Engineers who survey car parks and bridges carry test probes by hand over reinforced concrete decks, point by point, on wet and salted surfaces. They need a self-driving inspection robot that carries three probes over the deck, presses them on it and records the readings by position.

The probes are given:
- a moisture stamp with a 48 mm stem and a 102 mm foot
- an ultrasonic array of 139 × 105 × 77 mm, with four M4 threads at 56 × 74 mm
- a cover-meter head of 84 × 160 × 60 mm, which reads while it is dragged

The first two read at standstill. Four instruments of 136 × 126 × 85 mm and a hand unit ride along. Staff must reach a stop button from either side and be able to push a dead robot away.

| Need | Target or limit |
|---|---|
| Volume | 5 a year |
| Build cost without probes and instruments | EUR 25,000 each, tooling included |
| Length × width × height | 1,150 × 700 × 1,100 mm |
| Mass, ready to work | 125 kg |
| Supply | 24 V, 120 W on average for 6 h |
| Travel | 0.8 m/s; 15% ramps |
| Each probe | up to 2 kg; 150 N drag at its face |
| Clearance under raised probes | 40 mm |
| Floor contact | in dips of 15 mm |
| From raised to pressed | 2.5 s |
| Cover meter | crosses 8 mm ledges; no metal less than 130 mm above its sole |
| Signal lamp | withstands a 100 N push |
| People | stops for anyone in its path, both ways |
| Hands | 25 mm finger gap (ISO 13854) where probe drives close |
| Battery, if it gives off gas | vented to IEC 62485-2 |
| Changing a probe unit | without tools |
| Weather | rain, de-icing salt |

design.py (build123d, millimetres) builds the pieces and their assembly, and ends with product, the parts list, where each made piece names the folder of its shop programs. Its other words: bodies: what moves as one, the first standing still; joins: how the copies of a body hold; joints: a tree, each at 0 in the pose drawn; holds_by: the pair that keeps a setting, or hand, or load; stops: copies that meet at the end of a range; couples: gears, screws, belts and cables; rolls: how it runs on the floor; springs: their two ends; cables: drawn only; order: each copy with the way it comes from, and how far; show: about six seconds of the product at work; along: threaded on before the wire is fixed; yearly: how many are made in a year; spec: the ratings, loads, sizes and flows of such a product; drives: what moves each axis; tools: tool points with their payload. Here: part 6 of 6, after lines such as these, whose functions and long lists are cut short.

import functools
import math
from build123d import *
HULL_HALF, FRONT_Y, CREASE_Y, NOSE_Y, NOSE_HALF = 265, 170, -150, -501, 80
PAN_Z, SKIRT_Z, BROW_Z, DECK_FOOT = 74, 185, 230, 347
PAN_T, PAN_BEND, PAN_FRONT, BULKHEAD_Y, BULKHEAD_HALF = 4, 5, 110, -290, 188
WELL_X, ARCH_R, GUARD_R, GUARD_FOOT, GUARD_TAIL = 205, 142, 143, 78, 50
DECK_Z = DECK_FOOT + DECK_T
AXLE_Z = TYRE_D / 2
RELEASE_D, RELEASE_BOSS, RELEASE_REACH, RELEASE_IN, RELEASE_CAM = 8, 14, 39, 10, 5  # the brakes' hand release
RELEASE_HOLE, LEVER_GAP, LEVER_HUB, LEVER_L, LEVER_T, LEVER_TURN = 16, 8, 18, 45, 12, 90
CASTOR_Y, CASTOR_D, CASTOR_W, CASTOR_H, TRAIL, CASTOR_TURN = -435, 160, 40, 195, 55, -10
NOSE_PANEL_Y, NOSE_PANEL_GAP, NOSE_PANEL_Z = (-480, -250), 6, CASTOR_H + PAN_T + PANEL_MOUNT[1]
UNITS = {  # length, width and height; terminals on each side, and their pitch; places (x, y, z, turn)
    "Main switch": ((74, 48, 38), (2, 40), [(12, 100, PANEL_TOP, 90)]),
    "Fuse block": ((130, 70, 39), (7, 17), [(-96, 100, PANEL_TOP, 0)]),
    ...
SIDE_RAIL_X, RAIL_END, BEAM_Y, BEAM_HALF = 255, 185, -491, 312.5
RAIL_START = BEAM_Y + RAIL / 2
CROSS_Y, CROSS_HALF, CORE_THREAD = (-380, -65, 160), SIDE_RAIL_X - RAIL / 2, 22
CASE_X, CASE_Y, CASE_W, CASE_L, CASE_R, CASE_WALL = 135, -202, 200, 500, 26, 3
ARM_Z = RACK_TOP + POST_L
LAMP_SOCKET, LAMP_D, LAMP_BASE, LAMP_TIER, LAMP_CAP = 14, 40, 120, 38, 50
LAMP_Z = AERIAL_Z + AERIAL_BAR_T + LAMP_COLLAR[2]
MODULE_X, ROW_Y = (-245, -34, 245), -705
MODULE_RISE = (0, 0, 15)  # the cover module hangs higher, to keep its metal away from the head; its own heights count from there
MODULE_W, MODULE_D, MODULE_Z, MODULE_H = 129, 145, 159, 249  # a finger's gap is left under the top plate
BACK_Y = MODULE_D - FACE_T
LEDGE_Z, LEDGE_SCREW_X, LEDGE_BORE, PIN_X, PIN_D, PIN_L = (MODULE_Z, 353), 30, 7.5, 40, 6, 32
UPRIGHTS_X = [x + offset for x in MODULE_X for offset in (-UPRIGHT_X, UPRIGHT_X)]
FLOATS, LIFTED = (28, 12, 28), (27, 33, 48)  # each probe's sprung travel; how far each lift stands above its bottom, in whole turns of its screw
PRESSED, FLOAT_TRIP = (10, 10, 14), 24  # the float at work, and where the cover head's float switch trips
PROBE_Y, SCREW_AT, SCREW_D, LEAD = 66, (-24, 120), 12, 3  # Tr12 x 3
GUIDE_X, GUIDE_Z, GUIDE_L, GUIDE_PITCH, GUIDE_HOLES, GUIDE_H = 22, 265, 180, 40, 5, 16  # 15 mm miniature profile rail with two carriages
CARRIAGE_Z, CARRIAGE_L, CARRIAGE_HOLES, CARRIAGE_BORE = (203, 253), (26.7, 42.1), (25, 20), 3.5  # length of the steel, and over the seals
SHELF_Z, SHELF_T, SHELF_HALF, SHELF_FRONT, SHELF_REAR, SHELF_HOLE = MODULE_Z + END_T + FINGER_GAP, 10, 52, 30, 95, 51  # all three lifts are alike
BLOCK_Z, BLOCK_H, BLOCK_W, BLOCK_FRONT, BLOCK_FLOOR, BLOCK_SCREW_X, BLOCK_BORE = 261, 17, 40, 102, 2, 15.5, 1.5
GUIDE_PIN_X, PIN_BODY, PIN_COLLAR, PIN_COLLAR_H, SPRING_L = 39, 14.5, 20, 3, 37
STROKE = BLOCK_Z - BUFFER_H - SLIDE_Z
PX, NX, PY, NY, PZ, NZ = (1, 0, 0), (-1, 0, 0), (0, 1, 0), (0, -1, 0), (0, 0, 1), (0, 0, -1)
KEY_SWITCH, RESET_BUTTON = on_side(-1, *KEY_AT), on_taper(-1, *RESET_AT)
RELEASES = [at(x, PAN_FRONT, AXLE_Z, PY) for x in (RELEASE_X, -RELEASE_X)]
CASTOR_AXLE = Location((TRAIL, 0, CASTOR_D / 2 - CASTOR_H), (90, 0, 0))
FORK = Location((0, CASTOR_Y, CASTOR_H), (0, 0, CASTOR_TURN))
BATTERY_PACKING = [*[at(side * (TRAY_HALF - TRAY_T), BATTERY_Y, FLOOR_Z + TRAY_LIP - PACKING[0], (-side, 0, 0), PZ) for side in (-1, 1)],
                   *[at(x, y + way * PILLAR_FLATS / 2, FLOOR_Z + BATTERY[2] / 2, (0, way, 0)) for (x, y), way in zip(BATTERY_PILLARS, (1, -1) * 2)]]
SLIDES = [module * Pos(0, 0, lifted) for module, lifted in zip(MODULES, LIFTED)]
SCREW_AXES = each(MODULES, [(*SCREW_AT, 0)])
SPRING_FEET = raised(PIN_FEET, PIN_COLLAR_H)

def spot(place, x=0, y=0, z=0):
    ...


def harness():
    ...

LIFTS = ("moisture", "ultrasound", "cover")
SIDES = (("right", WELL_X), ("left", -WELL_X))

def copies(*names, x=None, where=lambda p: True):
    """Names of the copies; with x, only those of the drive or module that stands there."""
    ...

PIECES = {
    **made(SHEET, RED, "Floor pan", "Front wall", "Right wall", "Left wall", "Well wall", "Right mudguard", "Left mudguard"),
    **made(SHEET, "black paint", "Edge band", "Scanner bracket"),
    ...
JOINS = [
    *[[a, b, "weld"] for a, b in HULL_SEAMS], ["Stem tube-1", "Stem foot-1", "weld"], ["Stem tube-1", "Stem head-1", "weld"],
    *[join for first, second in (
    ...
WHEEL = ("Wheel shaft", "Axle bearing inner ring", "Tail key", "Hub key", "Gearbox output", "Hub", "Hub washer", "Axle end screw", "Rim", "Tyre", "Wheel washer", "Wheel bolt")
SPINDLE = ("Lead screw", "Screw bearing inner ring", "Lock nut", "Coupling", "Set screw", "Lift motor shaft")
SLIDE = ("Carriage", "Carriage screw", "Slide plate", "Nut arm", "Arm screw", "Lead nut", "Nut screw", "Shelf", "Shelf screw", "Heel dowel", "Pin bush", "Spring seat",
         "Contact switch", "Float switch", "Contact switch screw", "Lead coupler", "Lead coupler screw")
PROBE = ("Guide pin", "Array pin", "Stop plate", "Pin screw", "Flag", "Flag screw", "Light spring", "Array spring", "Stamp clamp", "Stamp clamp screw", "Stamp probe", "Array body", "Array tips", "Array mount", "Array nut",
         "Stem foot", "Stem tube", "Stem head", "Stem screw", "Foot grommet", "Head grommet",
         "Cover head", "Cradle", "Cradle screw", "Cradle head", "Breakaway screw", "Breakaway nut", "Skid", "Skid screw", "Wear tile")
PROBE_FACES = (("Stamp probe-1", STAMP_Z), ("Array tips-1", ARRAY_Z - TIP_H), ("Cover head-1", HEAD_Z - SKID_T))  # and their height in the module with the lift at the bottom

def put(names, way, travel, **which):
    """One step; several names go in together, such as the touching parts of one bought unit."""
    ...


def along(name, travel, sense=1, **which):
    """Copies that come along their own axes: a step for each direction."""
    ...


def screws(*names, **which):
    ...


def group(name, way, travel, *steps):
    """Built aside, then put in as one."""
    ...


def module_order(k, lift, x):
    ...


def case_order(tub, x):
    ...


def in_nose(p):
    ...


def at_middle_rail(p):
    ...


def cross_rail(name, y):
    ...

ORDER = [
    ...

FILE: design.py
    *put("Nose mount", PZ, 150), *put("Nose mount nut", NZ, 130, where=lambda p: p.Z < NOSE_PANEL_Z),
    *group("castor", NZ, 20, put(("Castor plate", "Castor fork", "Castor disc", "Castor tyre"), PZ, 10), put("Castor nut", PX, 30, where=lambda p: p.X > 0), put("Castor nut", NX, 30, where=lambda p: p.X < 0)),
    *put("Castor washer", PZ, 25), *screws("Castor bolt"),
    *group("control electronics", PZ, 140, put("Nose panel", PZ, 10), put("Lift board standoff", NZ, 12), put("Lift board", PZ, 10), screws("Lift board screw"),
           put(UNITS, PZ, 90, where=in_nose), screws("Unit screw", where=in_nose)),
    *put("Nose mount nut", PZ, 130, where=lambda p: p.Z > NOSE_PANEL_Z), *put("Cleat", PZ, 50), *screws("Cleat screw"), *put("Battery tray", PZ, 280),
    *[step for k, pillar in enumerate(copies("Battery pillar", "Pillar"), 1) for step in (
        {"put": [pillar], "from": list(PZ), "travel": 280}, {"put": [f"Pillar screw-{k}"], "from": list(NZ), "travel": 40})],
    *[{"put": [strip], "path": [list(Plane(place).z_dir * 10), [0, 0, 280]]} for strip, place in zip(copies("Battery packing"), BATTERY_PACKING)],
    *put("Vent", PY, 15, where=lambda p: p.Z < DECK_Z), *put("Vent nut", NY, 10, where=lambda p: p.Z < BROW_Z),
    *along("Black socket", 25), *along("Blue socket", 25), *along("Gland", 15), *along("Panel nut", 18, -1), *put("Cable duct", PZ, 50),
    *put(("Stop button", "Stop head"), PX, 20, x=WELL_X), *put(("Stop button", "Stop head"), NX, 20, x=-WELL_X), *put(("Key switch", "Key"), Plane(KEY_SWITCH).z_dir, 20), *put(("Reset button", "Reset cap"), Plane(RESET_BUTTON).z_dir, 20),
    *along("Stop contacts", 12, -1), *along("Key contacts", 12, -1), *along("Reset contacts", 12, -1),
    *group("scanner", PY, 20, put("Scanner bracket", PZ, 10), put(("Scanner", "Scanner hood"), NZ, 10), screws("Scanner screw")), *screws("Scanner bracket screw"), *along("Scanner bracket nut", 15),
    *put("Panel mount", PZ, 120),
    *group("electronics", PZ, 100, put("Panel", PZ, 10), put("Panel grommet", PZ, 12), put("Power board standoff", NZ, 12), put("Power board", PZ, 10), screws("Power board screw"),
           put(UNITS, PZ, 60, where=lambda p: not in_nose(p)), screws("Unit screw", where=lambda p: not in_nose(p))),
    *put("Panel mount nut", PZ, 90),
    *put("Cleat ring", PZ, 10), *group("deck", PZ, 35, put("Deck", PZ, 10), put("Deck gasket", NZ, 10), put(("Deck plug", "Lamp plug", "Aerial socket"), PZ, 30), put(("Deck nut", "Aerial socket nut"), NZ, 30)),
    *put("Edge band", PZ, 40), *screws("Band screw", where=lambda p: p.Y > NOSE_Y),
    group("rack", PZ, 0,
          put(("Side rail", "Left side rail"), PZ, 10), put("Side rail nut", PY, RAIL_END - RAIL_START),
          cross_rail("Cross rail", CROSS_Y[0]), put("Front cross rail", PZ, 35),
          group("beam", NY, 10, put("Beam", PZ, 10), put("Beam nut", PX, 2 * BEAM_HALF), along("End cap", 15),
                *[group(f"upright at {x:g}", NY, 10, *[put(name, PZ, MODULE_H, where=lambda p: abs(p.X - x) < 1) for name in ("Upright", "Middle upright", "Upright nut")]) for x in UPRIGHTS_X],
                put("Upright washer", PY, 10), screws("Upright screw"), put("Nose tie", PY, 10), screws("Tie screw")),
          screws("Rack screw", where=lambda p: not at_middle_rail(p)))[0],
    {"put": ["@rack"], "path": [[0, 0, 1], [0, -4, 0], [0, 0, MODULE_H]]},
    *screws("Band screw", where=lambda p: p.Y <= NOSE_Y), *screws("Deck screw", "Nose screw"), *group("hatch", PZ, 40, put("Hatch", PZ, 10), put("Hatch gasket", NZ, 10)), *screws("Hatch screw"), *put("Main switch handle", PZ, 70),
    *put("Battery", PZ, 320, x=WELL_X), *put("Battery", PZ, 320, x=-WELL_X),  # from here to the middle cross rail, the steps are those of a change of batteries
    *[step for side, x in SIDES for step in group(f"{side} battery bar", PZ, 140, put("Battery bar", PZ, 10, x=x), put("Battery strip", NZ, 10, x=x))], *screws("Battery bar screw"),
    *group("battery lid", PZ, 50, put("Battery lid", PZ, 10), put("Battery lid gasket", NZ, 10), put("Vent", PZ, 15, where=lambda p: p.Z > DECK_Z), put("Vent nut", NZ, 12, where=lambda p: p.Z > BROW_Z)),
    *screws("Battery lid screw"), *cross_rail("Middle cross rail", CROSS_Y[1]), *screws("Rack screw", where=at_middle_rail),
    *[step for x in MODULE_X for z in LEDGE_Z for step in group(f"ledge at {x}, {z}", NY, 10, *[put(name, PZ, 20, x=x, where=lambda p: abs(p.Z - z) < 20) for name in ("Rack ledge", "Rack pin")])],
    *screws("Rack ledge screw"), *put(("Stay", "Left stay"), NZ, 10), *screws("Stay foot screw", "Stay head screw"), *put("Stay nut", NZ, 15),
    *put("Bow handle", PZ, 10), *along("Handle screw", 65), *put("Bulkhead coupler", PZ, 35), *screws("Coupler screw"),
    {"put": copies("Rail tie"), "in_place": "tied"},
    *put("Mast post", PZ, 10), *put("Mast arm", PZ, 10), *screws("Mast post screw"),
    *group("mast", PZ, 30, put("Mast tube", PZ, 10), put("Mast grommet", NZ, 12), put("Mast nut", NZ, 30, where=lambda p: p.Z > ARM_Z),
           put("Aerial bar", PZ, 40), put("Lamp collar", PZ, 32), put(("Rod aerial", "Whip aerial"), PZ, 20), along("Aerial nut", 15),
           put(("Lamp base", "Green tier", "Amber tier", "Red tier", "Lamp cap"), PZ, 20)),
    *put("Mast nut", NZ, 15, where=lambda p: p.Z <= ARM_Z), {"put": copies("Mast tie"), "in_place": "tied"},
    *case_order("Right case tub", CASE_X), *case_order("Left case tub", -CASE_X), *put("Pad", PZ, 15), *put(("Teal top", "Teal base"), PZ, 15),
    *[step for k, (lift, x) in enumerate(zip(LIFTS, MODULE_X)) for step in module_order(k, lift, x)],
]


def lifts_at(*depths):
    """For each lift, how far its probe is pressed on the floor; None: at the top."""
    return {joint: value for lift, depth, lifted, rise, (_, face) in zip(LIFTS, depths, LIFTED, MODULE_RISE, PROBE_FACES)
            for joint, value in ((f"{lift} lift", (STROKE if depth is None else -face - rise - depth) - lifted), (f"{lift} float", depth or 0))}


def roll(distance):
    return {"roll": distance, "castor wheel": round(math.degrees(2 * distance / CASTOR_D))}


MOVING = {
    **{f"{side} wheel": copies(*WHEEL, x=x) for side, x in SIDES},
    **{f"{side} brake lever": copies("Brake lever", x=x) for side, x in SIDES},
    "castor fork": copies("Castor fork"), "castor wheel": copies("Castor disc", "Castor tyre"),
    **{f"{lift} {body}": copies(*names, x=x) for lift, x in zip(LIFTS, MODULE_X) for body, names in (("spindle", SPINDLE), ("slide", SLIDE), ("probe", PROBE))},
}

product = {
    "name": "Concrete inspection robot",
    "yearly": 5,
    "pieces": PIECES,
    "bodies": {"chassis": ["Floor pan-1"], **MOVING},
    "joins": JOINS,
    "joints": [
        *[{"name": f"{side} wheel", "type": "hinge", "on": "chassis", "moves": f"{side} wheel", "at": [x, 0, AXLE_Z], "axis": [1, 0, 0]} for side, x in SIDES],
        *[{"name": f"{side} brake release", "type": "hinge", "on": "chassis", "moves": f"{side} brake lever", "at": list(spot(place, z=RELEASE_REACH - PAN_FRONT)), "axis": [0, -1, 0], "range": [0, LEVER_TURN],
           "holds_by": [f"Wheel brake-{k}", f"Brake lever-{k}"]} for k, ((side, _), place) in enumerate(zip(SIDES, RELEASES), 1)],
        {"name": "castor swivel", "type": "hinge", "on": "chassis", "moves": "castor fork", "at": [0, CASTOR_Y, CASTOR_H], "axis": [0, 0, 1]},
        {"name": "castor wheel", "type": "hinge", "on": "castor fork", "moves": "castor wheel", "at": list(spot(FORK * CASTOR_AXLE)), "axis": list(Plane(FORK * CASTOR_AXLE).z_dir)},
        *[joint for lift, lifted, travel, axis, slide in zip(LIFTS, LIFTED, FLOATS, SCREW_AXES, SLIDES) for joint in (
            {"name": f"{lift} lift", "type": "slide", "on": "chassis", "moves": f"{lift} slide", "at": list(spot(slide, GUIDE_X, BACK_Y - 6, sum(CARRIAGE_Z) / 2)), "axis": [0, 0, 1], "range": [-lifted, STROKE - lifted]},
            {"name": f"{lift} spindle", "type": "hinge", "on": "chassis", "moves": f"{lift} spindle", "at": list(spot(axis, z=BLOCK_Z)), "axis": [0, 0, 1]},
            {"name": f"{lift} float", "type": "slide", "on": f"{lift} slide", "moves": f"{lift} probe", "at": list(spot(slide, 0, PROBE_Y, SHELF_Z)), "axis": [0, 0, 1], "range": [0, travel]})],
    ],
    "couples": [{"follows": f"{lift} spindle", "drive": f"{lift} lift", "ratio": -360 / LEAD, "between": [f"Lead screw-{k + 1}", f"Lead nut-{k + 1}"]} for k, lift in enumerate(LIFTS)],
    "stops": [stop for k, (lift, lifted, travel, x) in enumerate(zip(LIFTS, LIFTED, FLOATS, MODULE_X), 1) for stop in (
        {"joint": f"{lift} lift", "at": -lifted, "between": [f"Nut arm-{k}", f"Low buffer-{k}"]}, {"joint": f"{lift} lift", "at": STROKE - lifted, "between": [f"Nut arm-{k}", f"High buffer-{k}"]},
        {"joint": f"{lift} float", "at": 0, "between": [f"Stop plate-{k}", f"Shelf-{k}"]}, {"joint": f"{lift} float", "at": travel, "between": [copies("Guide pin", "Array pin", x=x)[1], f"Spring seat-{2 * k}"]})]
             + [{"joint": f"{side} brake release", "at": angle, "between": [f"Brake lever-{k}", f"Wheel brake-{k}"]} for k, (side, _) in enumerate(SIDES, 1) for angle in (0, LEVER_TURN)],
    "springs": [{"copy": copy, "from": [f"{lift} probe", list(spot(foot))], "to": [f"{lift} slide", list(spot(foot, z=SPRING_L))]}
                for k, (lift, x) in enumerate(zip(LIFTS, MODULE_X)) for copy, foot in zip(copies("Light spring", "Array spring", x=x), SPRING_FEET[2 * k:])],
    "drives": [
        *[{"joint": f"{side} wheel", "by": [f"Wheel gearbox-{k}", f"Gearbox output-{k}"], "rated": 24, "peak": 50, "speed": 450, "brake": True} for k, (side, _) in enumerate(SIDES, 1)],
        *[{"joint": f"{lift} lift", "by": [f"Lift gearbox-{k}", f"Lift motor shaft-{k}"], "rated": 130, "peak": 130, "speed": 30} for k, lift in enumerate(LIFTS, 1)],  # at the bridge's current limit
    ],
    "tools": [{"on": copy, "at": list(spot(slide, 0, PROBE_Y, face)), "payload_kg": 2} for slide, (copy, face) in zip(SLIDES, PROBE_FACES)],
    "rolls": {"along": [0, 1, 0], "wheels": [[f"{side} wheel", f"Tyre-{k}"] for k, (side, _) in enumerate(SIDES, 1)]},
    # Rails: 24 V from two 12 V 40 Ah batteries in series, by 16 mm2 cables (8 mm): plus (red) to the main switch with its 80 A breaker, minus (black) to the fuse block's return bar.
    #   Wheels, 2 x 30 A peak: main switch, first poles of both contactors in series, the fuse block's switched half; a 30 A fuse and a 2 x 4 mm2 cable (11 mm) for each servo amplifier; from it an orange cable to the motor and a grey one to the encoder.
    #   Lifts, 10 A fuse, 3 x 0.85 A peak: second poles of both contactors in series, the power board's switched rail, a 3 A fuse for each lift board.
    #   Control, 10 A fuse, 6.5 A: key switch, power board, and two black returns, which the lifts share; its branches feed the computer (3 A fuse), the safety relay with scanner, brakes, contactor coils, amplifiers' logic and network switch (4 A),
    #     the converter (4 A), the lamp (1 A) and the lift boards' logic (1 A).
    #   Single leads (4 mm) are 2.5 mm2; the four into the power board's J1, a JST VH, are 1.25 mm2 (3 mm): key switch on pin 1, returns on 2 and 4, contactor on 5.
    #   Charging, 15 A fuse: the black wall socket, red to the fuse block and black to its return bar. The batteries gas out through two vents in their lid; two low in the front wall let air in.
    #   Instruments, 12 V, 5 A, isolated: each case's socket in the deck has a black lead from the converter and a blue one from the network switch; the 12 mm cable carries both.
    # Stop circuit: both stop buttons and the scanner go by yellow two-channel cables to the safety relay. It drops both contactors, and so cuts all five drives; it takes the amplifiers' torque off (yellow, 5 mm),
    #   and opens the brakes' leads (grey, 0.5 A each), so that they close by spring. The lifts' screws hold without power. It reads both contactors' mirror contacts, and closes again only on the reset button.
    #   It watches the wheels' speed through the amplifiers' encoder outputs: the scanner doesn't see the probes' end, so reversing and turning move that end at 0.3 m/s at most.
    #   The key's sprung third position mutes the scanner at that speed, to back away from a wall. The scanner's ranges go by a blue cable and the network switch to the computer, which steers by them.
    #   To push the robot, each brake is opened by its lever on the hull's front. Its monitor switch, on two more cores of the grey lead, keeps the relay from closing until the lever is back.
    # Each lift: a grey cable (both rails and RS-485, pin to pin) to its lift board in the hull's nose, whose bridge is limited to 0.85 A (130 N); from there a 12-core cable to the module's socket;
    #   the encoder shares the motor's cable; both limit switches, the contact switch and the cover head's float switch have an input each. Once the contact switch opens, a lift runs on by up to 12 mm,
    #   counted by its encoder, to set the probe's force. A lift backs off if it stalls, or if its probe touches above the floor.
    #   In a scan the cover lift follows the floor: it goes down while the contact switch is closed and up while the float switch is open. If it runs out of travel, or the head breaks away, the wheels stop. The computer raises the head before it reverses.
    # Computer: CAN to both amplifiers (grey). One six-core cable (grey, 5 mm) to the power board's J9 carries RS-485, the return and three of its digital outputs, which switch the lamp's tiers
    #   through the board's transistors and the white cable. Aerials: coaxial leads to the computer, through sockets in the deck.
    # Wall sockets: blue cables to the network switch and the computer. Leads between the panel and the nose pass the batteries in the two side ducts; those to the deck are plugged, with service loops.
    # Probes: the moisture stamp and the array reach the left case through the couplers on their slides, the cover head the right case through the bulkhead coupler.
    "cables": harness(),
    "order": ORDER,
    "show": [
        {"move": {**lifts_at(None, None, None), "castor swivel": -90 - CASTOR_TURN}, "seconds": 1},
        {"move": roll(200), "seconds": 1},
        {"move": lifts_at(0, 0, 0), "seconds": 1},
        {"move": lifts_at(*PRESSED), "seconds": 0.5},
        {"move": lifts_at(0, 0, PRESSED[2]), "seconds": 0.3},
        {"move": lifts_at(None, None, PRESSED[2]), "seconds": 1},
        {"move": roll(600), "seconds": 1.7},
    ],
    "spec": {"grams": 110000, "volts": 24, "watts": 120, "run_hours": 6,
             "loads": [{"on": copy, "newtons": 150, "way": [0, -1, 0], "at": list(spot(slide, 0, PROBE_Y, face + 5))} for slide, (copy, face) in zip(SLIDES, PROBE_FACES)]
                      + [{"on": "Lamp base-1", "newtons": 100, "way": [0, 1, 0], "at": [0, BEAM_Y, LAMP_Z + LAMP_BASE]}]},
}
